We need a low self-driving carrier that slips under a loaded rack, lifts it and takes it across a warehouse. The customer is a rental firm that sends robots to a new site every few weeks, so they get knocked about by crews who never saw them before. They want 300 a year. Payload is 1,000 kg, with its centre up to 80 mm off the middle and up to 1 m above the floor. The racks are up to 1.5 m square. Their underside is 320 mm up, their legs leave 1,450 mm clear both ways, and they have two 26 mm locating holes 548 mm apart. There's a code label under the middle of each rack, and more on the floor.

It needs 60 mm of lift in 6 s or less. It also has to turn a full rack by 90 degrees in 4 s while standing still, or turn underneath while the rack keeps its heading. Speeds: 1.4 m/s empty, 0.7 m/s loaded. Floors are dusty concrete with ramps up to 4 % and sills up to 4 mm. Keep it under 1,000 mm wide for the gaps between parked racks. One charge should last 7 hours, and their chargers are 48 V. People walk around it, so it falls under ISO 3691-4, with people detection to PL d. It gets craned on and off trucks, so stay under 320 kg. On site they have hand tools only: they must be able to change a worn wheel, and push a stranded robot out of the way.

On our side, we're a plate and machining shop that also forms plastic sheet. None of our mills can take a built-up chassis, and final assembly has no press, so plan around both.

# The design

## What the rack dictates

The rack's underside is at 320 mm. I let the locating pins stand 17 mm above the plate and keep 13 mm for driving in, so the lowered plate is at 290. Raised by 60 it stands at 350 and carries the rack 30 mm off the floor. The plate (19 mm), slewing ring (35) and their carrier (12) leave 224 mm for everything below.

The load cases, taking 250 kg for the robot, 85 kg of it lifted with the load:

- **Lift:** 1,085 kg × 9.81 = 10.6 kN.
- **Ramp, steady:** 1,250 × 9.81 × (0.04 + 0.02 rolling) = 735 N. Starting at 0.6 m/s² would add 750 N, so about 1.49 kN; slope starts are held to 0.25, which makes it 1.05 kN.
- **Turning:** a 1.5 m square rack has 1,000 × (1.5² + 1.5²)/12 = 375 kg m². Reaching 45 deg/s in 1.5 s takes 196 N m.

## Three choices that settle the layout

| Choice | Option | At the brief's limits | Result |
|---|---|---|---|
| Grip on the floor | Drive wheels on springs | 1.49 kN at friction 0.4 needs 3.7 kN on the wheels, and the 1.05 kN of a gentler start still 2.6; the empty robot weighs 2.45 kN, so the springs would lift it off its casters | out |
| | Rockers and a rear beam | Drive wheels carry about 0.30 of the weight, empty or with a central load | chosen |
| Lift | Scissor, 400 mm arms folded to 100 mm | 10.6 kN / tan 14.5° = 41 kN in the actuator | out |
| | Four screws | Four nuts to keep in step and free of dust | out |
| | Four cranks on two shafts | 8.2 kN in the coupling rod; no torque needed at the top | chosen |
| Turning | Set the rack down, turn, lift again | 2 × 4.2 s on top of the turning | out |
| | Driven turntable on the lift | 3.5 s for 90 degrees | chosen |

## Six wheels that all stay on the floor

Each side has a lengthwise rocker with a drive wheel 220 mm behind its pivot and a caster 205 mm ahead. A cross beam carries the rear casters. The frame thus rests on three pivots and needs no springs. Three degrees of swing gives a drive wheel 11 mm each way, against 4 mm sills.

Standing with the load off centre, a front pivot carries 5.3 kN. The front caster then takes up to 3.0 kN (rated 450 kg). It stands 82 mm inboard, or 110 with its wheels swung inward, which twists the rocker with up to 300 N m; hence 19 mm plate. Pivots are 30 mm shoulder screws in dry PTFE bushes.

Wheels are 200 mm. A 3,000 rpm motor through 20:1 gives 1.57 m/s. The steady ramp needs 735/2 × 0.1 = 37 N m a wheel and starting on it 52; the drives give 60 rated and 150 peak. The wheel runs on the reducer's own bearings: 2.7 kN against 6 kN.

## Cranks that end upright

A 32 mm throw and 115 mm links give 60 mm in 147 degrees. A 30 mm throw would need the full 180, and the coupling rod would reach its dead point. The greatest torque is 10.6 kN × 33 mm = 350 N m; the drive is rated at 500. At 35 deg/s a stroke takes 4.2 s.

The worst link carries 4.9 kN while lifting, and about 6.6 kN when a tall load brakes. At the crankshaft's 26 mm square end, 33 mm inboard of the link's middle, this bends with 6.6 kN × 33 mm / 2,140 mm³, about 102 MPa, before torque and the shoulder's notch.

Leaning links push sideways with up to 3.1 kN. Four 25 mm rods in self-aligning blocks rated 5 kN each take that.

## A chassis that never sees a mill

The webs are bored for the crank bearings while flat, and mandrels through these bores line them up for welding. Spherical bearings take up the remaining error. The lift's gears sit in a closed case that rides on the rear crankshaft and is held by an arm with a polyurethane bush, so their 90 mm centre distance doesn't depend on the welds. The guide rods float in 14.5 mm holes and are tightened last.

## Turning the rack

A 22-tooth pinion drives the ring's 176 teeth; with a 50:1 reducer that is 400:1. Rated torque is 300 N m against 196 plus friction. Nothing electric turns, so there is no slip ring. One camera looks down at the floor, the other up through the ring and the plate's window.

## Pieces and how they are made

At 300 a year, plate is cut by laser and located by tabs and slots. Injection moulds serve only small repeated pieces.

| Pieces | Material | Process and what it asks |
|---|---|---|
| Floor, webs, bulkhead, walls, ribs, rockers, beam, seats | S355 | laser, welded, powder coated; bores and threads cut while flat, except the pivot hubs |
| Rails | S235 | laser-cut strip, rolled |
| Lift plate and ribs | S355 | laser, milled, bolted together; no weld distortion |
| Crankshafts, gears, guide rods, pivot pins | 42CrMo4 | turned; teeth hobbed, seats ground |
| Cranks, levers, links, coupling rod, bearing blocks | C45 | milled, or laser cut and bored |
| Link pins | 16MnCr5 | turned, case-hardened, ground |
| Top plate, wheel hubs, gear case | aluminium 6061 | laser and router; turned; milled |
| Treads | TPU | moulded round the hub |
| Shells, decks | ABS | vacuum formed; draft and round edges |
| Button, reset and stop recesses | PA12 | powder printed; no tool for each variant |
| Middle recesses; light lenses | ABS; PC | injection moulded; even walls |
| Guard, centre cover | DC01 | laser; guard folded |
| Brackets, carriers of the arch edges | S235, S355 | laser, folded or flat, zinc plated |

## Stopping, and who is in the way

Two PL d scanners, switch-edge bumpers, a switch edge across each wheel arch and two stop buttons feed a safety controller. A separate monitor watches the wheels. With 0.2 s of response, the robot stops from 1.57 m/s at 1.0 m/s² in 1.55 m, and loaded from 0.8 m/s at 0.6 m/s² in 0.69 m.

A load 1 m up and 80 mm forward leaves 140 mm to the front pivots, so the frame pitches at 9.81 × 140/915 = 1.5 m/s². Loaded ramps therefore stay at 0.6, and slope starts at 0.25. The weakest wheel brakes hold 2 × 2.2 × 20/0.1 = 880 N, against 490 N on the ramp.

## Bought parts and cables

Bought: servos, reducers, slewing ring, bearings, casters, a 48 V 40 Ah battery, a portable 48 V one for when it is flat, drives, controllers and sensors. Cables cross the webs through trimmed windows and are tied to two harness bars. The rockers' leads have a free quarter circle; the lift's three hang in U loops.

## Assembly and service

1. Weld and coat frame, rockers and beam.
2. Press gears, levers and pins on the bench; join both crankshafts by the rod.
3. Lower the pair into the webs; add bearing blocks, cranks and guides with screws only.
4. Hang rockers and beam, with their bushes already pressed in. Fit electrics.
5. Fit lift plate, links, harness, ring and guard; then battery, scanners, bumpers, arch edges, covers and top plate.

With its side jacked up and the arch edge unplugged and off (four screws from below), a wheel comes off outward through its 216 mm arch after four disc screws and seven wheel screws. For craning, two M12 eyes replace the locating pins.

## Check against the brief

| Target | Verdict |
|---|---|
| 1,000 kg, 80 mm off centre, 1 m up | lift 350 of 500 N m, casters 3.0 of 4.4 kN: met; strength and fatigue of crankshafts, rockers and welds to be worked out; overload test to follow |
| Under a 320 mm rack; pins to its holes | met: 307 over the pins; 24 mm pins 548 apart |
| Turning between legs 1,450 apart | met: 1,290 mm circle |
| Width under 1,000 mm | met: 961 over the arch edges |
| 60 mm in 6 s | met: 60 mm, 4.2 s plus ramps |
| Rack turned 90 degrees in 4 s | met: 3.5 s; turning underneath waits for the speed that the switch edges allow |
| 1.4 and 0.7 m/s | met on the level: 1.57 and 0.8; missed on slopes over 2 %, where the robot is held to 0.5; is that enough for the customer's ramps? |
| 4 % ramps | torque met; grip to be tested on dust: at 0.6 m/s² a tall load at its rearmost would need friction 0.55 (1.49/2.7 kN) and slip at 0.4, so slope starts are held to 0.25. Starting loaded then needs 1.05/2.7 = 0.39, and 1.05/3.7 = 0.28 with a central load; less grip than 0.4 calls for gentler starts |
| 4 mm sills | missed from a standstill: the 75 mm casters need 0.50 of their load, so the front pair 4.6 × 0.50 = 2.3 kN, against 3.7 × 0.4 = 1.5 kN of grip. Needs casters over 160 mm, for which the covers leave no room, or a run-up to be worked out and tested |
| 7 hours at 48 V | to be tested: a 95 % charge allows 260 W on average. Driving loaded takes 245 N × 0.8 m/s + 64 W of electronics = 260 W before losses, so non-stop needs a larger battery. The duty, and whether their chargers suit LiFePO4, are to be asked |
| ISO 3691-4, PL d | PL d scanners, monitor and safety controller chosen; the whole chain to be assessed |
| Under 320 kg | estimated 250 kg, to be weighed; the eyes carry 480 kg at 45 degrees |
| Wheel change by hand tools | met, with a jack: drive wheels come off outward, casters from below |
| Pushing by hand | a key opens the wheel brakes; it needs 24 V, which neither a flat battery nor a site with hand tools only can give. So each robot comes with a portable 48 V battery for its service socket, plugged in with the main breaker off, so that the flat pack doesn't drain it; effort to be tested: 49 N empty or 245 N loaded on the level, plus the reducers' drag |
| No chassis milling, no press in assembly | met: webs bored flat, press fits made on the bench |
| 300 a year | machine hours to be worked out |
| Knocks; crews new to it | bumpers stand 6 mm proud of the shell, but the stop buttons 9 mm beyond them, with steel backings against kicks; knock test and labels to follow |
| Codes on rack and floor | cameras 123 and 100 mm away; reading in dust to be tested |

A trade-off I accept: changing the battery means raising the lift or removing the top plate, then taking off the front covers and scanner.

Weak spots I don't accept as they stand:

- The scanners cannot see a person lying beside the robot. Only switch edges guard there. The bumpers leave 306 mm open at each wheel, so a removable edge of 346 mm bridges the arch and laps 20 mm over both. It stands 29 mm further out than they do, and the scanners' fields are set to its width. But its square ends face the way of travel and don't switch: as the robot drives past someone, they could strike toes that are too low for the scanners and clear of the bumper. Each end needs a sloped rubber nose on its carrier, to be tested. The turning speed at which the edges stop the robot in time has to be worked out.
- The scanners' fields are as wide as the robot, but a 1.5 m rack overhangs them by 270 mm a side, and its corners sweep a 2.12 m circle in turning. The fields must cover both; the shadows of the rack's legs are to be worked out.
- A hole deeper than about 22 mm (425 mm × sin 3°) under a front caster leaves the drive wheel carrying that rocker alone, with up to 6 kN. The buffer then sees 6 kN × 220/90 = 15 kN, above its 12 kN rating, so this case is missed. The rocker buffers must be rated for 15 kN plus the jolt of the drop, which is still to be worked out; their arms and the pivot (15 + 6 = 21 kN) must be checked with it, as must the wheel reducer's bearings, at their 6 kN rating before any jolt.
- With a part load of about 300 kg, emergency braking by brakes of 3.1 N m (1,400 N) would come close to the estimated pitching limit (1,450 N). They are therefore specified at 2.2 to 2.6 N m, which takes 2 × 0.5 × 20/0.1 = 200 N off it and leaves 1,200. This must be tested; so narrow a band will cost more, and the brakes' maker must confirm that 2.2 to 2.6 holds through wear and heat.

The model that follows still has the 12 kN buffers and the arch edges' square ends, and no turning speed set by the switch edges. Its release waits for all three, for wider fields, a proven way over sills and the sums still open above, for the pitching test and the brake maker's word, and for the customer's answers on duty, chargers and ramp speed, since a higher speed needs longer scanner fields.

design.py (build123d, millimetres) builds the pieces and their assembly, and ends with product, the parts list, where each made piece names the folder of its shop programs. Its other words: bodies: what moves as one, the first standing still; joins: how the copies of a body hold; joints: a tree, each at 0 in the pose drawn; stops: copies that meet at the end of a range; loops: pins that close a linkage; couples: gears, screws, belts and cables; rolls: how it runs on the floor; cables: drawn only; order: each copy with the way it comes from, and how far; show: about six seconds of the product at work; along: threaded on before the wire is fixed; carries: the load of its use; yearly: how many are made in a year; spec: the ratings, loads, sizes and flows of such a product; drives: what moves each axis; tools: tool points with their payload; unit: two parts of one bought reducer or screw. Part 1 of 5:

FILE: design.py
"""Under-rack lifting robot for 1,000 kg: two drive wheels on rockers, a crank lift and a turning plate. The front faces -y."""

import functools
from collections import namedtuple
from math import acos, asin, atan, atan2, cos, degrees, hypot, radians, sin, sqrt, tan

from build123d import *


SIDES = (1, -1)
BELOW, ABOVE = (Align.CENTER, Align.CENTER, Align.MAX), (Align.CENTER, Align.CENTER, Align.MIN)
PITCH = {3: 0.5, 4: 0.7, 5: 0.8, 6: 1, 8: 1.25, 10: 1.5, 12: 1.75, 20: 2.5}
CLEAR = {3: 3.4, 4: 4.5, 5: 5.5, 6: 6.6, 8: 9, 10: 11, 12: 13.5}
CAP_HEAD = {3: 5.5, 4: 7, 5: 8.5, 6: 10, 8: 13, 10: 16, 12: 18}
PLAY, TIGHT, LEAD_IN = 0.05, 0.04, 0.5
GRIP = 0.06  # interference of the hubs on a crankshaft
EDGE_BREAK = 0.4  # chamfer on cut edges that a hand meets
SINK = 2.24  # ISO 10642 head, in screw diameters

# Wheels
WHEEL_D, WHEEL_W, WHEEL_X, TREAD_T = 200, 60, 385, 8
AXLE_Z = WHEEL_D / 2
HUB_R, HUB_POCKET_R, HUB_SEAT, HUB_PILOT, HUB_WEB = AXLE_Z - TREAD_T, 76, 35, 7, 10
DISC_T, DISC_R, DISC_SCREW_R = 3.04, 91.5, 82
OUTPUT_D, OUTPUT_LENGTH, OUTPUT_SCREW_R, DOWEL_D = 63, 58, 25, 6  # flange ISO 9409-1-50-7-M6

# Shell
HALF_W, HALF_L, END_R, CORNER_R = 445, 615, 750, 120
FOOT_Z, SKIRT_Z, CREASE_Z, RIM_Z = 35, 60, 160, 200
SIDE_INSET, END_INSET, EDGE_R = 25, 40, 9
WALL, DRAFT, SEAM = 4, 1.5, 3
ARCH_X, ARCH_R, CROWN_R, CROWN_X, FOOT_Y = 455, 108, 135, 427, 150
FLARE, LEG_ANGLE, BLEND_R, ROOT_R = 30, 14, 110, 6
SCOOP_HALF, SCOOP_Z = 178, 166
PANEL_ANGLE, PANEL_TOP, PANEL_DEPTH, PANEL_END_R = 28, 124, 1.5, 25
NOTCH_Z, NOTCH_X, NOTCH_Y, NOTCH_SLANT = 83, 312, -333, 20
VENT_FROM, VENT_TO, VENT_W = (150, -508), (288, -471), 14
POD_ANGLE, POD_Z, POD_WINDOW, POD_DEPTH, POD_T, POD_RIM, BUTTON_PITCH = 18.5, 95, (92, 38), 9, 4, 9, 27
POD_SLANT = (42, 64)  # a recess's inner end slants: so far from its middle below, and above
STOP_DEPTH, STOP_H, STOP_STROKE = 14, 30, 4  # pressed home, the stop button's head still stands 5 beyond the bumper's face, so a palm or sole latches it
MIDDLE_WINDOW, MIDDLE_DEPTH, MIDDLE_T, MIDDLE_PITCH = (230, 38), 18, 3, 60  # the middle recess
MIDDLE_R = MIDDLE_T / 2  # in its inside corners
BUTTON_HOLE, STOP_HOLE = 19.2, 22.3
SCANNER_Y, SCANNER_D, SCANNER_TOP = 526, 60, 238  # one at each end
SCANNER_BASE, SCANNER_H = (80, 80, 46), 95  # the case of a PL d scanner, of which only the head stands out of the shell
SCAN_Z, SCANNER_TILT = 208, 3  # the beam clears the rim by 6 and dips, to meet a lying person (200) from 60 beyond the bumper on
SCANNER_Z, SCANNER_HOLE = SCANNER_TOP - SCANNER_H, SCANNER_D + 4

# Deck; an octagon is its half width, its half length and the distance of its cut corners from the middle
DECK_T, DECK_Z, DECK_PLAN, CUT_ANGLE = 3, 240, (340, 506, 850, 70), 50
DECK_BASE, DECK_TOP = (334, 498, 445), (298, 446, 395)
DECK_OPENING, SHELL_OPENING = (278, 347, 387), (289, 437, 392)
SHELL_SCREWS = [(s * 318, -140) for s in SIDES]
DECK_SCREWS = [(s * x, y) for x, y in ((322, -335), (180, -466)) for s in SIDES]
COVER_WASHER = (15, 5.3, 1.2)

# Lights and bumpers
RAIL_INSET, RAIL_T, RAIL_TOP, RAIL_Y = 12, 3.04, 58, FOOT_Y + 3
LENS_Z, LENS_H, LENS_LENGTH, LENS_WALL, LENS_ANGLE, LENS_SHIFT = 70, 17, 218, 2, 31, 14
LENS_EDGE_R, LENS_CORNER_R = 2, LENS_WALL / 2  # round its face, and in the corner behind it
BUMPER_OUT, BUMPER_Z = 6, (26, 58)
RAIL_FOOT = BUMPER_Z[0]  # the bumper covers the rail's cut edges, and the weld lies in the step to the floor's underside

# Top plate
TOP_Z, TOP_T, TOP_PLAN = 290, 19.05, (440, 570, 740, 170)
WINDOW, FRONT_WINDOW, FRONT_WINDOW_Y, WINDOW_R, PANE_DEPTH = (210, 140), (128, 84), -417, 8, 6
PANE_T, PANE_LEDGE, PANE_GAP = 4, 8, 0.5
BOLT_R, BOLT_SINK, LOCATOR_Y, LOCATOR_D, LOCATOR_H, LOCATOR_SHANK = 240, (22, 12.5), 274, 24, 17, 12
LOCATOR_FLATS, LOCATOR_THREAD, LOCATOR_RELIEF = 22, 18, (9.4, 4)  # the pins screw out, and their M12 threads then take lifting eyes DIN 580
POCKET, POCKET_DEPTH, POCKET_R, POCKET_PITCH = (130, 112), 14, 12, (144, 126)
LINER_R, LINER_T = (282, 405), 0.91

# Frame
GROUND, FLOOR_T = 25, 4.76
FLOOR_Z = GROUND + FLOOR_T
WHEEL_NOTCH, NOTCH_CORNER_R = 208, 5
WEB_X, WEB_T, WEB_TOP, WEB_FRONT, WEB_TOE = 145, 7.94, 188, -500, (448, 54)  # the toes reach under the beam, and carry its buffers
WEB_TABS, TAB = (-400, 0, 330), 40
FRONT_WAY_Y, FRONT_WAY_Z, FRONT_WAY, REAR_WAY_Y, REAR_WAY_Z, REAR_WAY, WAY_R, TRIM_T = -215, 152, (48, 36), 349, 116, (44, 102), 8, 2
MOTOR_WAY, MOTOR_WAY_Z, WEB_HUMP = (76, 132), 118, 120  # a wheel motor's tail swings in it; the encoder's plug keeps 8 of room at the rocker's stop
TIE_HOLES, TIE_D = [(y, 176) for y in (-55, 55, 190)] + [(y, z) for y in (272, 314) for z in (112, 134)], 9
WALL_X, PLATE_T = 97, 12.7
RIB_Y, RIB_TOP, RIB_TAB_X, RIB_NOTCH = 42, 85, 100, 64
TUBE_D, TUBE_WALL = 63.5, 4.76
PILLAR_D = 12.7

# Arch edges; a carrier's tongues begin at that x, and reach from y to y
EDGE_T, EDGE_BEND, EDGE_HALF, EDGE_LIP, EDGE_CUT, EDGE_TONGUE = 3.42, 3, RAIL_Y + 20, 452, 8.5, (396, 106, 134)
EDGE_BACK, EDGE_TOP = ARCH_X + 4 + EDGE_T, FLOOR_Z + BUMPER_Z[1] - BUMPER_Z[0]
EDGE_OUT = EDGE_BACK + RAIL_INSET + BUMPER_OUT
EDGE_FEET = [(s * x, e * 120) for s in SIDES for e in SIDES for x in (404, 420)]

# Suspension
ROCKER_X, PIVOT_Y, PIVOT_Z, SWING, BEAM_T = 362, -220, 85, 3, 19.05
ROCKER_T = BEAM_T  # cut from the same plate
PIVOT_D, PIVOT_BUSH_D, PIVOT_BUSH_L, PIVOT_FLANGE, PIVOT_HUB_D, PIVOT_HUB_L, PIVOT_LOBE = 30, 34, 16, (42, 2), 50, 36, 82
PIVOT_FLANGE_R = 2  # the bend under the flange of a wrapped bush, ISO 3547-1
PIVOT_HALF = PIVOT_HUB_L / 2 + PIVOT_FLANGE[1] + 0.2
BOSS_HEAD, BOSS_LENGTH, PIVOT_PILOT, PIVOT_THREAD, PIVOT_HEX = 15, 65, 35, 26, 24
CASTER_X, CASTER_Y, CASTER_H, CASTER_D, CASTER_TRAIL, CASTER_HOLES = 290, 425, 102, 75, 28, (84, 64)
SHELF = (235, ROCKER_X, 100)
ROCKER_MID = ROCKER_X + ROCKER_T / 2
BUFFER_D, BUFFER_H, BUFFER_STUD, ROCKER_BUFFER, ARM_X = 40, 15, 10, 90, 333
SEAT_OUT, SEAT_Z = ROCKER_MID - ARM_X - PLATE_T, FLOOR_Z + PLATE_T
BEAM_BUFFER = WEB_X + WEB_T + SEAT_OUT
BULKHEAD_Y = CASTER_Y - PIVOT_HALF - BOSS_HEAD - PLATE_T
WEB_REAR = CASTER_Y - BEAM_T / 2 - 1.5

# Motors and reducers, with the usual flanges, pilots and shafts of their sizes
Servo = namedtuple("Servo", "flange pilot circle screw shaft reach stator brake encoder")
DRIVE_SERVO = Servo(80, 70, 90, 5, 19, 35, 110, 40, 25)
LIFT_SERVO = Servo(80, 70, 90, 5, 19, 35, 95, 40, 25)
TURN_SERVO = Servo(60, 50, 70, 4, 14, 30, 70, 30, 19)
SERVO_FLANGE_T = 8
PLUG_D, PLUG_H, PLUG_THREAD, PLUG_OUTLET = 15, 28, 8, (13, 26, 21)  # angled M12 x 1 plug, IEC 61076-2-101; its outlet's diameter, length and height
PLUG_SEAT, BRAKE_SOCKET = (DRIVE_SERVO.flange / 2 - 4, -DRIVE_SERVO.stator - DRIVE_SERVO.brake - 10), (18, 9, 12)  # the seat's y and z on the motor
Reducer = namedtuple("Reducer", "d length pilot circle screw collar shoulder shaft reach key end_screw ratio servo")
LIFT_REDUCER = Reducer(115, 160, 80, 100, 10, 35, 5, 25, 55, 8, 10, 256, LIFT_SERVO)
DRIVE_RATIO, DRIVE_PILOT, DRIVE_LENGTH, DRIVE_SCREW_R = 20, 90, 50, 53.5
TURN_RATIO, TURN_PILOT, TURN_LENGTH, TURN_SCREW_R, TURN_FLANGE = 50, 64, 65, 39.5, (86, 4)
TURN_OUTPUT_D, TURN_REACH, PINION_SCREW_R, PINION_DOWEL_D, PINION_SPIGOT = 40, 19.5, 15.75, 5, (20, 3.5)  # flange ISO 9409-1-31.5-7-M5

# Turntable
MODULE, BACKLASH, RING_TEETH, TURN_TEETH = 3, 0.15, 176, 22
RING_H, RING_STEP, RING_BORE_R, RACE_R, RING_SCREW_R, RING_PILOTS = 35, 8, 183, 218, 202, (188, 224)
TURN_Y, TURN_PINION_W = MODULE * (RING_TEETH + TURN_TEETH) / 2, 22
HOME_ANGLE, FLAG_H, SENSE_GAP = 105, 5.3, 1.2
RING_TOP = TOP_Z - TOP_T
RING_Z = RING_TOP - RING_H
INNER_H, RING_SINK, COVER_R, COVER_HOLE, GLASS = RING_H - RING_STEP + 1, 14, 214, 120, (136, 2)

# Lift
CRANK_Y, CRANK_Z, THROW, LINK, CRANK_START, LEVER, LEVER_R = 115, 110, 32, 115, 33, 50, (33, 20)
CRANK_SWING, STROKE = 180 - CRANK_START, 60
OVERRUN = 2  # degrees beyond each end of the stroke, where the rear lever meets the gearbox wall
KEY_ANGLE = 90 - CRANK_START
LEVER_ANGLE = 180 - CRANK_SWING / 2
GEAR_TEETH, PINION_TEETH, GEAR_W = 40, 20, 30
CENTRES = MODULE * (GEAR_TEETH + PINION_TEETH) / 2
PINION_Y = CRANK_Y + CENTRES
CASE_X, CASE_WALL, CASE_ROOM, CASE_OUTER, CASE_INNER, CASE_BEARING = 24, 18, 34, (74, 70), (64.5, 59.5), (45, 68, 12)  # 61909
LID_T, LID_SPIGOT, TAIL, TORQUE_BUSH = 12, 3, 187, (40, 20, 24)
ROOM_X = CASE_X + CASE_WALL
GEAR_X, LID_X = ROOM_X + 2.5, ROOM_X + CASE_ROOM + LID_SPIGOT
LEVER_X = LID_X + LID_T + 1.5
LINK_T, LINK_GAP, PIN_D, PIN_HEAD, PIN_WASHER, NEEDLE = 19.05, 0.7, 20, (26, 3), (28, 9, 3), (26, 18)  # HK2018
CRANK_T, SQUARE, END_WASHER = LINK_T + PIN_HEAD[1], 26, (34, 5.5)
BEARING, BALL_D, BALL_W, SHIM_T = (35, 55, 20), 47, 25, 1.5  # GE35
BLOCK, BLOCK_T, BLOCK_PILOT, BLOCK_SCREWS = 84, BEARING[2], 66, 62
NEEDLE_SEAT, BEARING_SEAT, CASE_SEAT = NEEDLE[0] - TIGHT, BEARING[1] + 0.02, CASE_BEARING[1] + 0.02  # N7, H7, H7
SHAFT_D, SHAFT_END_D, SHAFT_COLLAR, GEAR_BORE, LEVER_BORE = 41, 32, 50, 46, 42
KEYWAY = {8: (7, 4, 3.3), 12: (8, 5, 3.3), 14: (9, 5.5, 3.8)}  # DIN 6885: height, depth in the shaft and in the hub
LEVER_KEY, GEAR_KEY, KEY_TIGHT = (12, 20), (14, 28), 0.03
BLOCK_X = WEB_X + WEB_T
CRANK_X = BLOCK_X + (BLOCK_T + BALL_W) / 2
LINK_X = CRANK_X + CRANK_T + LINK_GAP
LIFT_RIB_X, LIFT_RIB_SCREWS = CRANK_X + PIN_HEAD[1], (-140, -85, 85, 140)
link_lean = lambda angle: degrees(asin(THROW * sin(radians(angle)) / LINK))
link_top = lambda angle: CRANK_Z - THROW * cos(radians(angle)) + LINK * cos(radians(link_lean(angle)))
LINK_LEAN, LINK_TOP = link_lean(CRANK_START), link_top(CRANK_START)
LIFT_T, LIFT_PLAN = 12, (271, 341, 380)
LIFT_Z = RING_Z - LIFT_T
GUIDE_Y, GUIDE_Z, GUIDE_D, GUIDE_BLOCK, GUIDE_OUT, GUIDE_HOLES, GUIDE_GRIP = 284, 145, 25, (60, 78, 67), 30, (60, 40), 27.5
GUIDE_X, GUIDE_TOP = BLOCK_X + GUIDE_OUT, GUIDE_Z + GUIDE_BLOCK[2]
GUIDE_LENGTH, COLLAR, ROD_HOLE, ROD_WASHER = 140, (40, 6), 14.5, (24, 13, 2.5)
SWITCH_PLATE_X, SWITCH_PLATE_T = 76, 4.76
GUARD_T, GUARD_R, GUARD_Z, GUARD_END, GUARD_NOTCH = 1.52, 2, (DECK_Z - STROKE, 267), 1, (16, 4)
GUARD_SIDE_SCREW, GUARD_END_SCREW, GREASE_HOLE = 190, 80, (6, 255)

# Electrics; a unit is its length, width and height, with an ear at each end
EAR, EAR_T = 9, 2.5
TRAY, TRAY_T, TRAY_AT, TRAY_SCREWS, TRAY_WINDOW = (180, 170), 6.35, (330, 238), (164, 64), (140, 140)
SERVO_DRIVE, CONTROLLER, SAFETY, CONVERTER = (130, 34, 100), (130, 50, 115), (90, 45, 100), (90, 40, 80)
DRIVE_SPOTS = [(0, 42 * k - 63) for k in range(4)]
CONTROL_SPOTS = {CONTROLLER: (0, 58), SAFETY: (-26, -58), CONVERTER: (-26, -6)}
CONTACTOR, FUSE, SPEAKER, RADIO, CHARGER = (46, 40, 58), (80, 40, 36), (50, 56, 32), (50, 70, 28), (120, 40, 22)
MONITOR, TILT_SENSOR = (110, 38, 50), (46, 34, 24)
FLOOR_SPOTS = {CONTACTOR: (262, -322), FUSE: (268, -274), SPEAKER: (272, -120), RADIO: (-272, -120), CHARGER: (0, 474), MONITOR: (-60, -163), TILT_SENSOR: (-60, -70)}
MAT, MAT_Y = (260, 20, 3), 105
BATTERY, BATTERY_Y, BATTERY_STEP, BATTERY_WINDOW = (280, 238, WEB_TOP - FLOOR_Z - MAT[2]), -376, (93, 30), (220, 180)
BATTERY_FRONT, BATTERY_NOTCH = BATTERY_Y - BATTERY[1] / 2, (92, 18, 54)
BREAKER_HUB, BREAKER_SQUARE, BREAKER_FORK, HANDLE_BARREL, HANDLE_BLADE = (18, 14), 6, (16, 14), 10, (4, 14, 10)
STRAP_Y, STRAP_W, STRAP_T, STRAP_SCREWS = -412, 56, 4.76, (36, 160)
BAR, BAR_Z, BAR_SLOT, BAR_PITCH = (300, 25, 2.66), 170, (14, 6), 48
BOARD, BOARD_AT, BOARD_HOLES, BOARD_LIFT = (100, 70, 1.6), (-272, -289), (90, 60), 8
BOARD_PLUGS = {f"J{4 * row + k + 1}": (18 * k - 27, y) for row, y in enumerate((25, -25)) for k in range(4)}
HAT_T, HAT_R, HAT_FOOT = 2.66, 3, 26
BRIDGE = (90, 74, 150 - FLOOR_Z, 154)  # top, width, height, span between the feet
STAND_T, STAND_R, STAND_Y, STAND_WIDE, STAND_TAPER = 3.42, 4, (503, 566), (132, 80), (30, 90)
STAND_SCREWS, STAND_DOWEL, DOWEL_HOLE, STAND_TOE = (108, 32), (5, 8), 5.1, (24, 540)
STAND_SLOT, JACK_GAP, JACK_L = 24, 2, 8
SCANNER_SCREWS, SCANNER_JACKS = [(s * 30, -12) for s in SIDES], [(s * 20, 2) for s in SIDES] + [(0, -32)]
BACKING, BACKING_T, BACKING_R, BACKING_SLOT, BACKING_SCREWS = (70, 45, POD_Z + 22 - FLOOR_Z), 4.76, 6, 34, [(s * 22, 26) for s in SIDES]
BRACKET, BRACKET_AT, BRACKET_SCREWS, BRACKET_SLOTS = (36, 30, 152), (-70, TURN_Y + 3.5), [(s * 9, 20) for s in SIDES], (60, 85, 110, 140)
CAMERA, CAMERA_LENS = (40, 40, 34), (30, 13)


# ---------------------------------------------------------------- outlines and patterns

def polar(r, angle, centre=(0, 0)):
    return (centre[0] + r * cos(radians(angle)), centre[1] + r * sin(radians(angle)))


def circle_of(r, count, start=0):
    return [polar(r, start + 360 * k / count) for k in range(count)]


def corners_of(x, y, centre=(0, 0)):
    return [(centre[0] + a * x / 2, centre[1] + b * y / 2) for a in SIDES for b in SIDES]


def ears_of(size, centre=(0, 0)):
    return [(centre[0] + s * (size[0] / 2 + EAR), centre[1]) for s in SIDES]


def flange_screws(r):
    """The seven screws of an ISO 9409-1 flange; its dowel takes the eighth place, on +y."""
    return circle_of(r, 8, 90)[1:]


def lever_flank(along, overrun=0):
    """From a crankshaft's axis in (y, z): a point on its lever's lower flank, so far along it, at the top of the stroke."""
    normal = 90 - CRANK_SWING / 2 - overrun - degrees(acos((LEVER_R[0] - LEVER_R[1]) / LEVER))
    return polar(along, normal + 90, polar(LEVER_R[0], normal))


def feet_of(size):
    return corners_of(size[3] + HAT_FOOT + 4, size[1] - 20)


def corner(half_w, half_l, end_r, corner_r):
    """Centre of a plan's front right corner, and the angle from the middle at which the end's arc meets it."""
    angle = degrees(asin((half_w - corner_r) / (end_r - corner_r)))
    return polar(end_r - corner_r, angle - 90, (0, end_r - half_l)), angle


def plan(half_w, half_l, end_r, corner_r, back=None):
    """A plan with straight sides, arched ends and round corners; with back, only its front, up to y = back."""
    (cx, cy), angle = corner(half_w, half_l, end_r, corner_r)
    tx, ty = polar(corner_r, angle - 90, (cx, cy))
    with BuildSketch(mode=Mode.PRIVATE) as sketch:
        with BuildLine():
            for s in SIDES:
                Line((s * half_w, back or 0), (s * half_w, cy))
                RadiusArc((s * half_w, cy), (s * tx, ty), s * corner_r)
            ThreePointArc((tx, ty), (0, -half_l), (-tx, ty))
            if back is None:
                mirror(about=Plane.XZ)
            else:
                Line((-half_w, back), (half_w, back))
        make_face()
    return sketch.face()


def outline(inset, back=None):
    """The body's plan, so far inside the shell's skirt."""
    return plan(HALF_W - inset, HALF_L - inset, END_R - inset, CORNER_R - inset, back)


def octagon_corners(half_w, half_l, cut):
    """The right half's corners, from the front to the rear."""
    c, s = polar(1, CUT_ANGLE)
    x, y = (cut - half_l * s) / c, (cut - half_w * c) / s
    return [(x, -half_l), (half_w, -y), (half_w, y), (x, half_l)]


def octagon(size, radius=0):
    right = octagon_corners(*size)
    with BuildSketch(mode=Mode.PRIVATE) as sketch:
        Polygon(*right, *[(-x, -y) for x, y in right], align=None)
        if radius:
            fillet(sketch.vertices(), radius)
    return sketch.face()


def rounded(points):
    """A polygon from (x, y, corner radius)."""
    with BuildSketch(mode=Mode.PRIVATE) as sketch:
        Polygon(*[p[:2] for p in points], align=None)
        for x, y, r in points:
            if r:
                fillet(sketch.vertices().sort_by_distance((x, y, 0))[0], r)
    return sketch.face() if sketch.face().normal_at().Z > 0 else -sketch.face()


def arm(r1, r2, length):
    """Two round ends, at the origin and at x = length, joined by their tangents."""
    angle = degrees(acos((r1 - r2) / length))
    (ax, ay), (bx, by) = polar(r1, angle), polar(r2, angle, (length, 0))
    with BuildSketch(mode=Mode.PRIVATE) as sketch:
        with BuildLine():
            ThreePointArc((ax, ay), (-r1, 0), (ax, -ay))
            Line((ax, -ay), (bx, -by))
            ThreePointArc((bx, -by), (length + r2, 0), (bx, by))
            Line((bx, by), (ax, ay))
        make_face()
    return sketch.face()


def gear_outline(teeth):
    """Involute teeth of 20 degrees, the first on +x; each flank is an arc through three points of the involute."""
    r = MODULE * teeth / 2
    base, root, tip = r * cos(radians(20)), r - 1.25 * MODULE, r + MODULE
    involute = lambda at: degrees(tan(acos(base / at)) - acos(base / at))
    half = lambda at: 90 / teeth - degrees(BACKLASH / 2 / r) + involute(r) - involute(at)
    low = max(base, root + 0.3 * MODULE)
    mid, edges = (low + tip) / 2, []
    for k in range(teeth):
        at = lambda radius, angle: polar(radius, 360 * k / teeth + angle)
        for s in SIDES:
            edges += [Edge.make_line(at(root, s * half(low)), at(low, s * half(low))),
                      Edge.make_three_point_arc(*[at(v, s * half(v)) for v in (low, mid, tip)])]
        edges += [Edge.make_three_point_arc(at(tip, -half(tip)), at(tip, 0), at(tip, half(tip))),
                  Edge.make_three_point_arc(at(root, half(low)), at(root, 180 / teeth), at(root, 360 / teeth - half(low)))]
    face = Face(Wire(edges))
    return face if face.normal_at().Z > 0 else -face


def keyed_bore(d, key):
    with BuildSketch(mode=Mode.PRIVATE) as sketch:
        Circle(d / 2)
        Rectangle(d / 2 + KEYWAY[key][2], key, align=(Align.MIN, Align.CENTER))
    return sketch.face()


def holes(spots, d):
    """Circles to take out of a sketch."""
    return [Pos(*spot) * Face(Wire.make_circle(d / 2)) for spot in spots]


def turned(points):
    """A solid of revolution about z from (radius, z), or (radius, z, chamfer) at a broken corner."""
    with BuildPart(mode=Mode.PRIVATE) as part:
        with BuildSketch(Plane.XZ) as sketch:
            Polygon(*[p[:2] for p in points], align=None)
            for r, z, size in (p for p in points if len(p) == 3):
                chamfer(sketch.vertices().sort_by_distance((r, z, 0))[0], size)
        revolve(axis=Axis.Z)
    return part.part


def drill_depth(d, depth):
    return depth + 3 * PITCH[d]


def tapped(d, depth):
    """A blind thread going down from z = 0, with its core hole and the drill's point."""
    core, end = (d - PITCH[d]) / 2, drill_depth(d, depth)
    return turned([(0, 0), (d / 2, 0), (d / 2, -depth), (core, -depth), (core, -end), (0, -end - core * tan(radians(20)))])


def rims(part, d):
    """The round edges of that diameter."""
    return part.edges().filter_by(GeomType.CIRCLE).filter_by(lambda e: abs(2 * e.radius - d) < 1e-4)


def creases(part, least=12):
    """The edges at which two faces meet at an angle."""
    faces = {}
    for face in part.faces():
        for edge in face.edges():
            faces.setdefault(edge, []).append(face)
    return ShapeList(e for e, f in faces.items() if len(f) == 2 and f[0].normal_at(e @ 0.5).get_angle(f[1].normal_at(e @ 0.5)) > least)


DRIVE_SCREWS = [polar(DRIVE_SCREW_R, 90 * k + s * 15) for k in range(4) for s in SIDES]
WHEEL_SCREWS, WHEEL_DOWEL, DISC_SCREWS = flange_screws(OUTPUT_SCREW_R), polar(OUTPUT_SCREW_R, 90), circle_of(DISC_SCREW_R, 4, 45)
RING_SCREWS, COVER_SCREWS, TOP_SCREWS = circle_of(RING_SCREW_R, 12, 15), circle_of(RING_SCREW_R, 4), circle_of(BOLT_R, 6, 30)
CASTERS = [(s * CASTER_X, e * CASTER_Y) for e in (-1, 1) for s in SIDES]
GUIDES = [(s * GUIDE_X, e * GUIDE_Y) for e in (-1, 1) for s in SIDES]
PILLARS = [(e * x, e * y) for e in SIDES for x, y in SHELL_SCREWS + DECK_SCREWS]
BUFFERS = [(s * ROCKER_MID, PIVOT_Y + e * ROCKER_BUFFER) for s in SIDES for e in SIDES] + [(s * BEAM_BUFFER, CASTER_Y) for s in SIDES]
POCKETS = [(a * (i + 0.5) * POCKET_PITCH[0], b * (j + 0.5) * POCKET_PITCH[1]) for a in SIDES for b in SIDES
           for i, j in ((2, 0), (2, 1), (2, 2), (1, 2), (1, 3), (0, 3)) if i or b > 0]
UNIT_FEET, BRIDGE_FEET = [spot for size, at in FLOOR_SPOTS.items() for spot in ears_of(size, at)], feet_of(BRIDGE)
STAND_FEET = [spot for e in (-1, 1) for spot in corners_of(*STAND_SCREWS, (0, e * STAND_TOE[1]))]
STAND_DOWELS = [(s * STAND_SCREWS[0] / 2, e * STAND_TOE[1]) for e in (-1, 1) for s in SIDES]
GUIDE_SCREWS = corners_of(*GUIDE_HOLES, (0, GUIDE_BLOCK[2] / 2))
END_SWITCHES = [(s * lever_flank(41)[0] - CRANK_Y, CRANK_Z + lever_flank(41)[1]) for s in (-1, 1)]
HOME, LOCATORS = polar(BOLT_R, HOME_ANGLE), [(0, e * LOCATOR_Y) for e in (-1, 1)]
TRAY_BOLTS = [spot for s in SIDES for spot in corners_of(*TRAY_SCREWS, (s * TRAY_AT[0], TRAY_AT[1]))]
DRIVE_EARS = [spot for at in DRIVE_SPOTS for spot in ears_of(SERVO_DRIVE, at)]
CONTROL_EARS = [spot for size, at in CONTROL_SPOTS.items() for spot in ears_of(size, at)]
WALL_TAB_Y = (PINION_Y + BULKHEAD_Y) / 2
WAYS = {FRONT_WAY: (FRONT_WAY_Y, FRONT_WAY_Z), REAR_WAY: (REAR_WAY_Y, REAR_WAY_Z)}


# ---------------------------------------------------------------- covers

def lean(z):
    """How far the shell's drafted wall stands inside its skirt at that height."""
    return (z - SKIRT_Z) * tan(radians(DRAFT))


def arch(r, low):
    """Side view of the wheel arch: round above, with splayed legs."""
    ty, tz = polar(r, LEG_ANGLE, (0, AXLE_Z))
    foot = ty + (tz - low) * tan(radians(LEG_ANGLE))
    with BuildSketch(mode=Mode.PRIVATE) as sketch:
        with BuildLine():
            ThreePointArc((ty, tz), (0, AXLE_Z + r), (-ty, tz))
            Polyline((-ty, tz), (-foot, low), (foot, low), (ty, tz))
        make_face()
    return sketch.face()


def roof(t, low):
    """Side view of the rim with its hump over the wheel, t under the shell's outer face."""
    rise = RIM_Z + BLEND_R - AXLE_Z
    reach, far = sqrt((CROWN_R + BLEND_R) ** 2 - rise ** 2), HALF_L + 50
    ty, tz = polar(CROWN_R - t, degrees(atan2(rise, reach)), (0, AXLE_Z))
    with BuildSketch(mode=Mode.PRIVATE) as sketch:
        with BuildLine():
            RadiusArc((reach, RIM_Z - t), (ty, tz), BLEND_R + t)
            ThreePointArc((ty, tz), (0, AXLE_Z + CROWN_R - t), (-ty, tz))
            RadiusArc((-ty, tz), (-reach, RIM_Z - t), BLEND_R + t)
            Polyline((-reach, RIM_Z - t), (-far, RIM_Z - t), (-far, low), (far, low), (far, RIM_Z - t), (reach, RIM_Z - t))
        make_face()
    return sketch.face()


def scoop(t):
    """The hollow in the middle of the end's chamfer."""
    with BuildPart(mode=Mode.PRIVATE) as part:
        side, back = (t * tan((radians(90) - atan(v / 50)) / 2) for v in (5, 12))
        for rise, wider, deeper in ((0, 0, -2), (50, 5, 10)):
            with BuildSketch(Plane.XY.offset(SCOOP_Z - t + rise)) as sketch:
                with Locations((0, -HALF_L)):
                    Rectangle(2 * (SCOOP_HALF + side + wider), 300)
                add(outline(END_INSET + deeper + back), mode=Mode.SUBTRACT)
                fillet(sketch.vertices().group_by(Axis.Y)[-1], 14 + t)
        loft(ruled=True)
        fillet(part.faces().sort_by(Axis.Z)[0].edges().sort_by(Axis.Y)[1:], 8 + t)
    return part.part


def fenders(t, low, back):
    """The raised surrounds of both wheels: a flat ring, a flare, and a crown that sinks into the hump."""
    flare, taper, ridge, face = radians(FLARE), radians(12), CROWN_R + 3, ARCH_X + 5
    shift = t * sin((flare - taper) / 2) / cos((flare + taper) / 2)
    rows = [(face, ridge - (face - CROWN_X) * tan(flare) - t / cos(flare)),
            (CROWN_X - shift, ridge + shift * tan(flare) - t / cos(flare)),
            (CROWN_X - 60, ridge - 60 * tan(taper) - t / cos(taper))]
    with BuildPart(mode=Mode.PRIVATE) as part:
        loft([Plane.YZ.offset(x) * arch(r, low - 20) for x, r in rows], ruled=True)
        split(bisect_by=Plane((ARCH_X - t, 0, AXLE_Z), z_dir=(-cos(radians(DRAFT)), 0, -sin(radians(DRAFT)))))
        fillet(creases(part.part).filter_by(lambda e: (e @ 0.5).Z > low and (e @ 0.5).X > CROWN_X - 20), EDGE_R - t)
        split(bisect_by=Plane.XZ.offset(-back))
        split(bisect_by=Plane.XY.offset(low))
        mirror(about=Plane.YZ)
    return part.part


@functools.cache
def shell_body(t, low, back):
    """The front half of the body as one solid, t under the shell's outer face, from z = low and up to y = back."""
    side, end = (atan((inset - lean(CREASE_Z)) / (RIM_Z - CREASE_Z)) for inset in (SIDE_INSET, END_INSET))
    crease, top = CREASE_Z - t * tan((side + end) / 4), AXLE_Z + CROWN_R + 8
    side_in, end_in = (lean(CREASE_Z) + (top - CREASE_Z) * tan(a) + t / cos(a) for a in (side, end))
    in_view = lambda e: (e @ 0.5).Z > low + 1 and (e @ 0.5).Y < back - 0.1
    with BuildPart(mode=Mode.PRIVATE) as body:
        loft([Pos(0, 0, low) * outline(lean(low) + t, back), Pos(0, 0, crease) * outline(lean(crease) + t, back),
              Pos(0, 0, top) * plan(HALF_W - side_in, HALF_L - end_in, END_R - end_in, CORNER_R - (side_in + end_in) / 2, back)], ruled=True)
        extrude(Plane.YZ * roof(t, low - 1), amount=ARCH_X, both=True, mode=Mode.INTERSECT)
        fillet(creases(body.part).filter_by(in_view), EDGE_R - t)
        add(scoop(t), mode=Mode.SUBTRACT)
        fillet(creases(body.part).filter_by(in_view), EDGE_R - t)
        add(fenders(t, low, back))
        fillet(creases(body.part, 2).filter_by(in_view), ROOT_R + t)
    return body.part


END_CENTRE = (0, END_R - HALF_L)


def panel_path_r(z):
    """Radius about the end's centre on which the round ends of the sunk end panel lie."""
    return END_R - lean(z) - PANEL_DEPTH + PANEL_END_R


def pod_plane(s):
    """On the shell's outer face, in the middle of a button recess; z points out."""
    out = polar(1, s * POD_ANGLE - 90)
    return Plane((*polar(END_R - lean(POD_Z), s * POD_ANGLE - 90, END_CENTRE), POD_Z), x_dir=(-out[1], out[0], 0), z_dir=(*out, 0))


def recess_outline(s, grow=0, r=6, narrow=1):
    """A recess's window, grown by so much all round. s is its side, and 0 for the middle one; the end toward the middle slants."""
    wide, high = (v / 2 + grow for v in (POD_WINDOW if s else MIDDLE_WINDOW))
    (below, above), slope = POD_SLANT, (POD_SLANT[1] - POD_SLANT[0]) / POD_WINDOW[1]
    inner = [(below + above) / 2 + grow * hypot(1, slope) + e * slope * high if s else wide for e in (-1, 1)]
    return rounded([((-s or 1) * narrow * x, y, r) for x, y in ((-wide, high), (-wide, -high), (inner[0], -high), (inner[1], high))])


def pod_window(s):
    """The window of a recess, seen from the front."""
    return Pos(pod_plane(s).offset(-WALL / 2).origin.X, POD_Z) * recess_outline(s, narrow=cos(radians(s * POD_ANGLE)))


def vent(s):
    with BuildSketch(mode=Mode.PRIVATE) as sketch:
        SlotArc(Edge.make_line((s * VENT_FROM[0], VENT_FROM[1]), (s * VENT_TO[0], VENT_TO[1])), VENT_W)
    return sketch.face()


def make_shell():
    with BuildPart() as shell:
        add(shell_body(0, FOOT_Z, 30))
        add(shell_body(WALL, FOOT_Z - 15, 40), mode=Mode.SUBTRACT)
        split(bisect_by=Plane.XZ.offset(SEAM / 2))
        with BuildSketch(Plane.YZ):  # wheel openings and the skirt's edge over the bumper
            with Locations((0, AXLE_Z)):
                Circle(ARCH_R)
            with Locations((-FOOT_Y, SKIRT_Z)):
                Rectangle(HALF_L, SKIRT_Z, align=Align.MAX)
        extrude(amount=ARCH_X + 10, both=True, mode=Mode.SUBTRACT)
        for s in SIDES:
            with BuildSketch(Plane.YZ.offset(s * NOTCH_X)):  # notch for the corner light
                Polygon((NOTCH_Y, SKIRT_Z), (NOTCH_Y - NOTCH_SLANT, NOTCH_Z), (-HALF_L, NOTCH_Z), (-HALF_L, FOOT_Z), (NOTCH_Y, FOOT_Z), align=None)
            extrude(amount=HALF_W, dir=(s, 0, 0), mode=Mode.SUBTRACT)
        for s in (-1, 0, 1):
            extrude(Plane.XZ * pod_window(s), amount=HALF_L, mode=Mode.SUBTRACT)
        for z in (FOOT_Z, PANEL_TOP):  # sunk end panel
            with BuildSketch(Plane.XY.offset(z)):
                SlotArc(Edge.make_three_point_arc(*[polar(panel_path_r(z), k * PANEL_ANGLE - 90, END_CENTRE) for k in (-1, 0, 1)]), 2 * PANEL_END_R)
        loft(ruled=True, mode=Mode.SUBTRACT)
        with BuildSketch(Plane.XY.offset(RIM_Z - 10)):
            add(octagon(SHELL_OPENING, 20))
            add([vent(s) for s in SIDES] + holes([(0, -SCANNER_Y)], SCANNER_HOLE) + holes(SHELL_SCREWS + DECK_SCREWS, CLEAR[6]))
        extrude(amount=60, mode=Mode.SUBTRACT)
    return shell.part


@functools.cache
def deck_body(t, low):
    """The faceted hood of the deck, t under its outer face, standing on z = low."""
    height = DECK_Z - RIM_Z - DECK_T
    at = lambda z: [b + (a - b) * (z - RIM_Z - DECK_T) / height - t * hypot(a - b, height) / height for a, b in zip(DECK_TOP, DECK_BASE)]
    with BuildPart(mode=Mode.PRIVATE) as hood:
        loft([Pos(0, 0, z) * octagon(at(z)) for z in (low - 10, DECK_Z - t)], ruled=True)
        fillet(hood.edges().filter_by(lambda e: (e @ 0.5).Z > low), EDGE_R - 1 - t)
        split(bisect_by=Plane.XY.offset(low))
    return hood.part


def make_deck():
    with BuildPart() as deck:
        extrude(Plane.YZ * roof(-DECK_T, RIM_Z - 5), amount=HALF_W, both=True)
        add(deck_body(0, RIM_Z - 2))
        extrude(Plane.YZ * roof(0, RIM_Z - 10), amount=ARCH_X, both=True, mode=Mode.SUBTRACT)
        add(deck_body(DECK_T, RIM_Z - 4), mode=Mode.SUBTRACT)
        with BuildSketch(Plane.XY.offset(RIM_Z - 1)):
            add(plan(*DECK_PLAN, back=-SEAM / 2))
            add([octagon(DECK_OPENING, 20)] + holes([(0, -SCANNER_Y)], SCANNER_HOLE + 2) + holes(DECK_SCREWS, CLEAR[6]), mode=Mode.SUBTRACT)
        extrude(amount=60, mode=Mode.INTERSECT)
    return deck.part


def pod_room(t=0):
    """All that lies t inside the shell's inner face, as a recess sees it."""
    high = POD_WINDOW[1]
    inner = lambda y: END_R - WALL - t - lean(POD_Z + y)
    return Pos(0, 0, lean(POD_Z) - END_R) * Rot(-90, 0, 0) * Rot(0, 0, 90) * Cone(inner(-high), inner(high), 2 * high, mode=Mode.PRIVATE)


def pod_hollow(s, depth, t=0, floor_inset=3):
    """The hollow of a recess, with a wall of t round it."""
    with BuildPart(mode=Mode.PRIVATE) as part:
        loft([Pos(0, 0, z) * recess_outline(s, grow + t, 6 + t) for z, grow in ((-depth - t, -floor_inset), (0, 2))])
    return part.part


def middle_hollow(t=0):
    """The middle recess is moulded, so its floor runs round into its walls."""
    with BuildPart(mode=Mode.PRIVATE) as part:
        add(pod_hollow(0, MIDDLE_DEPTH, t, floor_inset=2.5))
        fillet(part.faces().sort_by(Axis.Z)[0].edges(), MIDDLE_R + t)
    return part.part


def pod(s, spots, d, depth=POD_DEPTH):
    """The recess behind a window in the shell; its rim follows the shell's inner face."""
    with BuildPart() as part:
        extrude(Pos(0, 0, -depth - POD_T) * recess_outline(s, POD_RIM, 10), amount=depth + POD_T)
        add(pod_room(), mode=Mode.INTERSECT)
        add(pod_hollow(s, depth), mode=Mode.SUBTRACT)
        with Locations(spots):
            Hole(d / 2)
    return part.part


BUTTON_SPOTS, MIDDLE_SPOTS = [(k * BUTTON_PITCH, 0) for k in (-1, 0, 1)], [(k * MIDDLE_PITCH, 0) for k in (1, -1, 0)]


def make_button_recess():
    return pod(-1, BUTTON_SPOTS, BUTTON_HOLE)


def make_reset_recess():
    return pod(-1, [(0, 0)], BUTTON_HOLE)


def make_stop_recess():
    return pod(1, [(0, 0)], STOP_HOLE, STOP_DEPTH)


def make_middle_recess():
    """A tray of even wall, whose flange is bonded to the shell's inner face."""
    with BuildPart() as part:
        with BuildSketch():
            RectangleRounded(*(v + 2 * POD_RIM for v in MIDDLE_WINDOW), 12)
        extrude(amount=-MIDDLE_DEPTH - MIDDLE_T)
        add(pod_room(MIDDLE_T), mode=Mode.SUBTRACT)
        add(middle_hollow(MIDDLE_T))
        fillet(part.faces().filter_by(GeomType.CONE).sort_by(SortBy.AREA)[-1].inner_wires()[0].edges(), MIDDLE_R)  # the flange's root
        add(pod_room(), mode=Mode.INTERSECT)
        add(middle_hollow(), mode=Mode.SUBTRACT)
        with Locations(MIDDLE_SPOTS):
            Hole(STOP_HOLE / 2)
    return part.part


# A stop button's backing stands on the floor, 1 behind the recess; its y points inward.
BACKINGS = [Rot(0, 0, turn) * Pos(*END_CENTRE, FLOOR_Z) * Rot(0, 0, POD_ANGLE) * Pos(0, lean(POD_Z) - END_R + STOP_DEPTH + POD_T + 1) for turn in (0, 180)]
BACKING_FEET = [tuple((place * Pos(*spot)).position)[:2] for place in BACKINGS for spot in BACKING_SCREWS]


# A corner light has its origin at the centre of the corner, and looks along its +x.
LIGHT_AT = Pos(*corner(HALF_W, HALF_L, END_R, CORNER_R)[0], LENS_Z) * Rot(0, 0, -LENS_ANGLE)


def light_room(inset):
    """All that lies so far inside the skirt, as a corner light sees it."""
    return LIGHT_AT.inverse() * Solid.extrude(outline(inset), (0, 0, 2 * LENS_Z))


def light_front(shrink):
    """A light's round-ended front view, drawn along its pull with draft."""
    rows = [Plane.YZ.offset(x) * Pos(-LENS_SHIFT, 0) * SlotOverall(LENS_LENGTH - 2 * (shrink + taper), LENS_H - 2 * (shrink + taper), mode=Mode.PRIVATE).face()
            for x, taper in ((30, -0.6), (CORNER_R + 10, 0.6))]
    return Solid.make_loft([row.outer_wire() for row in rows], ruled=True)


def lens_body(t):
    """The lens as one solid, t under its outer face."""
    front, room = light_front(t), light_room(1 + t)
    with BuildPart(mode=Mode.PRIVATE) as body:
        add(front)
        add(room, mode=Mode.INTERSECT)
        fillet(creases(body.part) - body.faces().sort_by(Axis.X)[0].edges(), LENS_CORNER_R if t else LENS_EDGE_R)
    return body.part


def make_lens():
    outer, inner = lens_body(0), lens_body(LENS_WALL)
    with BuildPart() as lens:
        add(outer)
        add(inner, mode=Mode.SUBTRACT)
        add(light_room(RAIL_INSET), mode=Mode.SUBTRACT)
    return lens.part


def make_led_strip():
    with BuildPart() as strip:
        add(light_room(RAIL_INSET - 2))
        add(light_room(RAIL_INSET), mode=Mode.SUBTRACT)
        with Locations((CORNER_R, -LENS_SHIFT, 0)):
            Box(CORNER_R + 60, LENS_LENGTH - 20, 8, mode=Mode.INTERSECT)
    return strip.part


def make_bumper():
    low, high = BUMPER_Z
    depth, rib = RAIL_INSET + BUMPER_OUT, (high - low) / 3
    path = Wire(outline(RAIL_INSET, -RAIL_Y).edges().sort_by(Axis.Y)[:-1])
    with BuildPart() as bumper:
        with BuildSketch(Plane((HALF_W - RAIL_INSET, -RAIL_Y, 0), x_dir=(1, 0, 0), z_dir=(0, -1, 0))):
            add(rounded([(0, low, 0), (depth, low, 5), (depth, high, 5), (0, high, 0)]))
            add(holes([(depth + 0.6, low + k * rib) for k in (1, 2)], 4), mode=Mode.SUBTRACT)
        sweep(path=path)
    return bumper.part


def make_edge_carrier():
    """Drawn in the left one's place. Its tongues lie on the floor, under the shell's feet; beyond them it is cut back, for the leads to the bumpers."""
    inner, near, far = EDGE_TONGUE
    with BuildPart() as carrier:
        extrude(Plane.XZ * folded([(EDGE_BACK, EDGE_TOP), (EDGE_BACK, FLOOR_Z), (inner, FLOOR_Z)], EDGE_T, EDGE_BEND), amount=EDGE_HALF, both=True)
        with BuildSketch(Plane.XY.offset(FLOOR_Z)):
            with Locations((inner, 0)):
                RectangleRounded(2 * (EDGE_LIP - inner), 2 * near, 4)
        extrude(amount=EDGE_T, mode=Mode.SUBTRACT)
        with Locations([(EDGE_BACK, e * EDGE_HALF, FLOOR_Z) for e in SIDES]):
            Box(2 * (EDGE_BACK - inner) + 2, 2 * (EDGE_HALF - far), 2 * EDGE_CUT, mode=Mode.SUBTRACT)
        with Locations(EDGE_FEET[:4]):
            Hole(2)
    return carrier.part


def make_arch_edge():
    """A straight length of the bumper's profile, in the left one's place; it laps over the ends of both bumpers."""
    rib = (EDGE_TOP - FLOOR_Z) / 3
    with BuildPart() as edge:
        with BuildSketch(Plane.XZ):
            add(rounded([(EDGE_BACK, FLOOR_Z, 0), (EDGE_OUT, FLOOR_Z, 5), (EDGE_OUT, EDGE_TOP, 5), (EDGE_BACK, EDGE_TOP, 0)]))
            add(holes([(EDGE_OUT + 0.6, FLOOR_Z + k * rib) for k in (1, 2)], 4), mode=Mode.SUBTRACT)
        extrude(amount=EDGE_HALF, both=True)
    return edge.part


def front_window(inset=0):
    with BuildSketch(mode=Mode.PRIVATE) as sketch:
        with Locations((0, FRONT_WINDOW_Y)):
            RectangleRounded(*(v - 2 * inset for v in FRONT_WINDOW), WINDOW_R)
    return sketch.face()


def make_top_plate():
    """A pane on a ledge closes the front window, so that no finger gets between its edge and the gear guard's corners."""
    with BuildPart() as plate:
        with BuildSketch():
            add(plan(*TOP_PLAN))
            RectangleRounded(*WINDOW, WINDOW_R, mode=Mode.SUBTRACT)
            add([front_window(PANE_LEDGE)] + holes(LOCATORS, LOCATOR_SHANK), mode=Mode.SUBTRACT)
        extrude(amount=TOP_T)
        extrude(Pos(0, 0, TOP_T) * front_window(), amount=-PANE_DEPTH - PANE_T, mode=Mode.SUBTRACT)
        with BuildSketch():  # pockets underneath; the round one centres the plate on the ring
            Circle(RING_PILOTS[1] + 0.1)
            with Locations(POCKETS):
                RectangleRounded(*POCKET, POCKET_R)
        extrude(amount=POCKET_DEPTH, mode=Mode.SUBTRACT)
        with Locations([(x, y, TOP_T) for x, y in TOP_SCREWS]):
            CounterBoreHole(CLEAR[12] / 2, BOLT_SINK[0] / 2, BOLT_SINK[1])
        underside, *_, top = plate.faces().filter_by(Plane.XY).sort_by(Axis.Z)
        window = plate.faces().filter_by(Plane.XY).sort_by_distance((WINDOW[0] / 2 + 1, 0, POCKET_DEPTH))[0].inner_wires()[0]
        chamfer(top.edges() + underside.edges() + window.edges() - rims(plate, LOCATOR_SHANK) - rims(plate, CLEAR[12]), EDGE_BREAK)
    return plate.part


def make_plate_liner():
    """It closes the plate's pockets where they sweep over the gear guard's edge."""
    with BuildPart() as liner:
        with BuildSketch():
            Circle(LINER_R[1])
            Circle(LINER_R[0], mode=Mode.SUBTRACT)
        extrude(amount=LINER_T)
    return liner.part


def locating_pin_blank():
    with BuildPart(mode=Mode.PRIVATE) as pin:
        Cylinder(LOCATOR_D / 2, LOCATOR_H, align=ABOVE)
        fillet(pin.edges().sort_by(Axis.Z)[-1], 9)
        Cylinder(LOCATOR_SHANK / 2, LOCATOR_THREAD, align=BELOW)
        chamfer(pin.edges().sort_by(Axis.Z)[0], 1.2)
    return pin.part


def make_locating_pin():
    neck, wide = LOCATOR_RELIEF
    with BuildPart() as pin:
        add(locating_pin_blank())
        with BuildSketch():  # thread relief
            Circle(LOCATOR_D / 2)
            Circle(neck / 2, mode=Mode.SUBTRACT)
        extrude(amount=-wide, mode=Mode.SUBTRACT)
        Box(2 * LOCATOR_D, LOCATOR_FLATS, 4 * LOCATOR_H, mode=Mode.INTERSECT)
    return pin.part


# ---------------------------------------------------------------- frame

def windows_of(face):
    """A plate's windows and slots, without its screw holes."""
    return [wire for wire in face.inner_wires() if wire.bounding_box().diagonal > TAB]


def make_floor():
    slot = lambda x, y, a, b: Pos(x, y) * Face.make_rect(a + 0.4, b + 0.4)
    with BuildPart() as floor:
        with BuildSketch() as sketch:
            add(outline(RAIL_INSET + RAIL_T))
            with Locations([(s * HALF_W, 0) for s in SIDES]):
                RectangleRounded(2 * (HALF_W - ROCKER_X + 30), WHEEL_NOTCH, 15, mode=Mode.SUBTRACT)
            fillet([sketch.vertices().sort_by_distance((x, y, 0))[0] for x, y in corners_of(2 * HALF_W, WHEEL_NOTCH)], NOTCH_CORNER_R)
            with Locations(FLOOR_SPOTS[CHARGER]):
                RectangleRounded(CHARGER[0] - 10, CHARGER[1] - 8, 4, mode=Mode.SUBTRACT)
            with Locations([(s * TRAY_AT[0], TRAY_AT[1]) for s in SIDES]):  # the trays close these, and give their heat to the air below
                RectangleRounded(*TRAY_WINDOW, 15, mode=Mode.SUBTRACT)
            with Locations((0, BATTERY_Y)):
                RectangleRounded(*BATTERY_WINDOW, 30, mode=Mode.SUBTRACT)
            add(holes(CASTERS, 164) + holes([(0, 0)], 70), mode=Mode.SUBTRACT)
            add([slot(s * (WEB_X + WEB_T / 2), y, WEB_T, TAB) for s in SIDES for y in WEB_TABS], mode=Mode.SUBTRACT)
            add([slot(WALL_X + PLATE_T / 2, WALL_TAB_Y, PLATE_T, TAB), slot(0, BULKHEAD_Y + PLATE_T / 2, TAB, PLATE_T)], mode=Mode.SUBTRACT)
            add([slot(s * RIB_TAB_X, RIB_Y + WEB_T / 2, TAB, WEB_T) for s in SIDES] + [slot(SWITCH_PLATE_X + SWITCH_PLATE_T / 2, -CRANK_Y, SWITCH_PLATE_T, TAB)], mode=Mode.SUBTRACT)
            add(holes(PILLARS, CLEAR[5]) + holes(TRAY_BOLTS + UNIT_FEET + BRIDGE_FEET + STAND_FEET, 4) + holes(corners_of(*BOARD_HOLES, BOARD_AT), 3), mode=Mode.SUBTRACT)
            add(holes(BACKING_FEET, 6) + holes(STAND_DOWELS, DOWEL_HOLE) + holes(EDGE_FEET, CLEAR[4]), mode=Mode.SUBTRACT)
        extrude(amount=FLOOR_T)
        for face in floor.faces().filter_by(Plane.XY):
            stand_holes = [face.inner_wires().sort_by_distance((x, y, 0))[0] for x, y in STAND_FEET + STAND_DOWELS]
            chamfer([edge for wire in [face.outer_wire(), *windows_of(face), *stand_holes] for edge in wire.edges()], EDGE_BREAK)
    return floor.part


def tabs(spots):
    """Tabs under an upright plate, for the floor's slots."""
    return [Pos(u, FLOOR_Z - 1) * Face.make_rect(TAB, 4) for u in spots]


STRAP_HOLES = [STRAP_Y + s * STRAP_SCREWS[0] / 2 for s in SIDES]

def make_web():
    """Drawn in (y, z). The bearing blocks bridge its two slots, the guides stand on its two ears, and its hump spans the wheel motor's window."""
    (toe, toe_z), (notch, under) = WEB_TOE, GUARD_NOTCH
    windows = ([(0, MOTOR_WAY_Z, *MOTOR_WAY, 30), (PINION_Y, CRANK_Z, 88, 88, 16), (-440, 105, 70, 100, 16), (-360, 105, 44, 100, 16), (-285, 80, 44, 56, 16)]
               + [(*at, *size, WAY_R) for size, at in WAYS.items()]
               + [(e * (LIFT_PLAN[1] + GUARD_T / 2), WEB_TOP, notch, 2 * (WEB_TOP - GUARD_Z[0] + under), 4) for e in SIDES])
    with BuildPart() as web:
        with BuildSketch():
            add([rounded([(WEB_FRONT, FLOOR_Z, 0), (toe, FLOOR_Z, 0), (toe, toe_z, 6), (WEB_REAR, toe_z, 0), (WEB_REAR, WEB_TOP, 20), (WEB_FRONT, WEB_TOP, 20)])] + tabs(WEB_TABS))
            with Locations([(e * GUIDE_Y, WEB_TOP) for e in SIDES]):
                RectangleRounded(GUIDE_BLOCK[1] + 4, 2 * (GUIDE_TOP - WEB_TOP), 8)
            with Locations((0, WEB_TOP)):
                RectangleRounded(WEB_HUMP, 2 * (GUIDE_TOP - WEB_TOP), 20)
            for y, z, wide, high, r in windows:
                with Locations((y, z)):
                    RectangleRounded(wide, high, r, mode=Mode.SUBTRACT)
            for e in SIDES:  # the crankshafts drop in from above
                with Locations((e * CRANK_Y, CRANK_Z)):
                    Circle(BLOCK_PILOT / 2, mode=Mode.SUBTRACT)
                    Rectangle(SHAFT_D + 2, WEB_TOP, align=(Align.CENTER, Align.MIN), mode=Mode.SUBTRACT)
                add(holes(corners_of(BLOCK_SCREWS, BLOCK_SCREWS, (e * CRANK_Y, CRANK_Z)) + [(e * GUIDE_Y + y, GUIDE_Z + z) for y, z in GUIDE_SCREWS], 8), mode=Mode.SUBTRACT)
            add(holes([(PIVOT_Y, PIVOT_Z)], TUBE_D + 0.4) + holes(TIE_HOLES, TIE_D), mode=Mode.SUBTRACT)
        extrude(amount=WEB_T)
        with Locations([Pos(y, WEB_TOP, WEB_T / 2) * Rot(-90, 0, 0) for y in STRAP_HOLES]):
            add(tapped(4, 9), mode=Mode.SUBTRACT)
    return web.part


def make_bulkhead():
    """Drawn in (x, z)."""
    with BuildPart() as bulkhead:
        with BuildSketch():
            add([rounded([(-WEB_X, FLOOR_Z, 0), (WEB_X, FLOOR_Z, 0), (WEB_X, 165, 0), (-WEB_X, 165, 0)])] + tabs([0]))
            add(holes([(0, PIVOT_Z)], TUBE_D - 2 * TUBE_WALL) + holes([(s * 100, 100) for s in SIDES], 50), mode=Mode.SUBTRACT)
        extrude(amount=PLATE_T)
    return bulkhead.part


def make_gearbox_wall():
    """Drawn in (y, z). Its notch is the lift's stop at both ends, for the rear lever's flanks; the gear case's tail is bolted to its boss."""
    front, (near, near_z), (far, far_z) = RIB_Y + WEB_T, lever_flank(28, OVERRUN), lever_flank(52, OVERRUN)
    side, top = [(far, far_z, 0), (near, near_z, 0), (LEVER_R[0] - 9, -LEVER_R[0] - 3, 10)], CRANK_Z + far_z
    notch = [(CRANK_Y + y, CRANK_Z + z, r) for y, z, r in side + [(-y, z, r) for y, z, r in side[::-1]]]
    with BuildPart() as wall:
        with BuildSketch():
            add([rounded([(front, top, 0), (front, FLOOR_Z, 0), (BULKHEAD_Y, FLOOR_Z, 0), (BULKHEAD_Y, top, 0)] + notch)] + tabs([WALL_TAB_Y]))
            with Locations((CRANK_Y + TAIL, CRANK_Z)):
                Circle(20)
                Circle(6, mode=Mode.SUBTRACT)
            add(holes([(y, 68) for y in (PINION_Y + 30, BULKHEAD_Y - 38)], 40), mode=Mode.SUBTRACT)
        extrude(amount=PLATE_T)
    return wall.part


def make_cross_rib():
    """Drawn in (x, z), with a notch under the gear case."""
    left, right = CASE_X - 6, LID_X + LID_T + 3
    with BuildPart() as rib:
        with BuildSketch():
            add(rounded([(-WEB_X, FLOOR_Z, 0), (WEB_X, FLOOR_Z, 0), (WEB_X, RIB_TOP, 0), (right, RIB_TOP, 0), (right, RIB_NOTCH, 4),
                         (left, RIB_NOTCH, 6), (left, RIB_TOP, 0), (-WEB_X, RIB_TOP, 0)]))
            add(tabs([s * RIB_TAB_X for s in SIDES]))
        extrude(amount=WEB_T)
    return rib.part


def make_switch_plate():
    """Drawn in (y, z). It holds the lift's two end switches beside the front lever, whose flank covers half of one at each end of the stroke."""
    (front, z), (rear, _) = END_SWITCHES
    with BuildPart() as plate:
        with BuildSketch():
            add([rounded([(front - 12, z + 12, 10), (front - 4, FLOOR_Z, 0), (rear + 4, FLOOR_Z, 0), (rear + 12, z + 12, 10)])] + tabs([-CRANK_Y]))
            with Locations((-CRANK_Y, CRANK_Z)):
                RectangleRounded(SHAFT_COLLAR + 20, 2 * SHAFT_COLLAR + 10, 20, mode=Mode.SUBTRACT)
            add(holes(END_SWITCHES, 12), mode=Mode.SUBTRACT)
        extrude(amount=SWITCH_PLATE_T)
    return plate.part


def make_stop_arm():
    end = ROCKER_BUFFER + BUFFER_D / 2
    right = [(end, FLOOR_Z, 0), (end, SEAT_Z + 10, 6), (26, PIVOT_Z + TUBE_D / 2 + 12, 30)]
    with BuildPart() as part:
        with BuildSketch():
            add(rounded(right + [(-y, z, r) for y, z, r in right[::-1]]))
            add(holes([(0, PIVOT_Z)], TUBE_D + 0.4), mode=Mode.SUBTRACT)
        extrude(amount=PLATE_T)
    return part.part
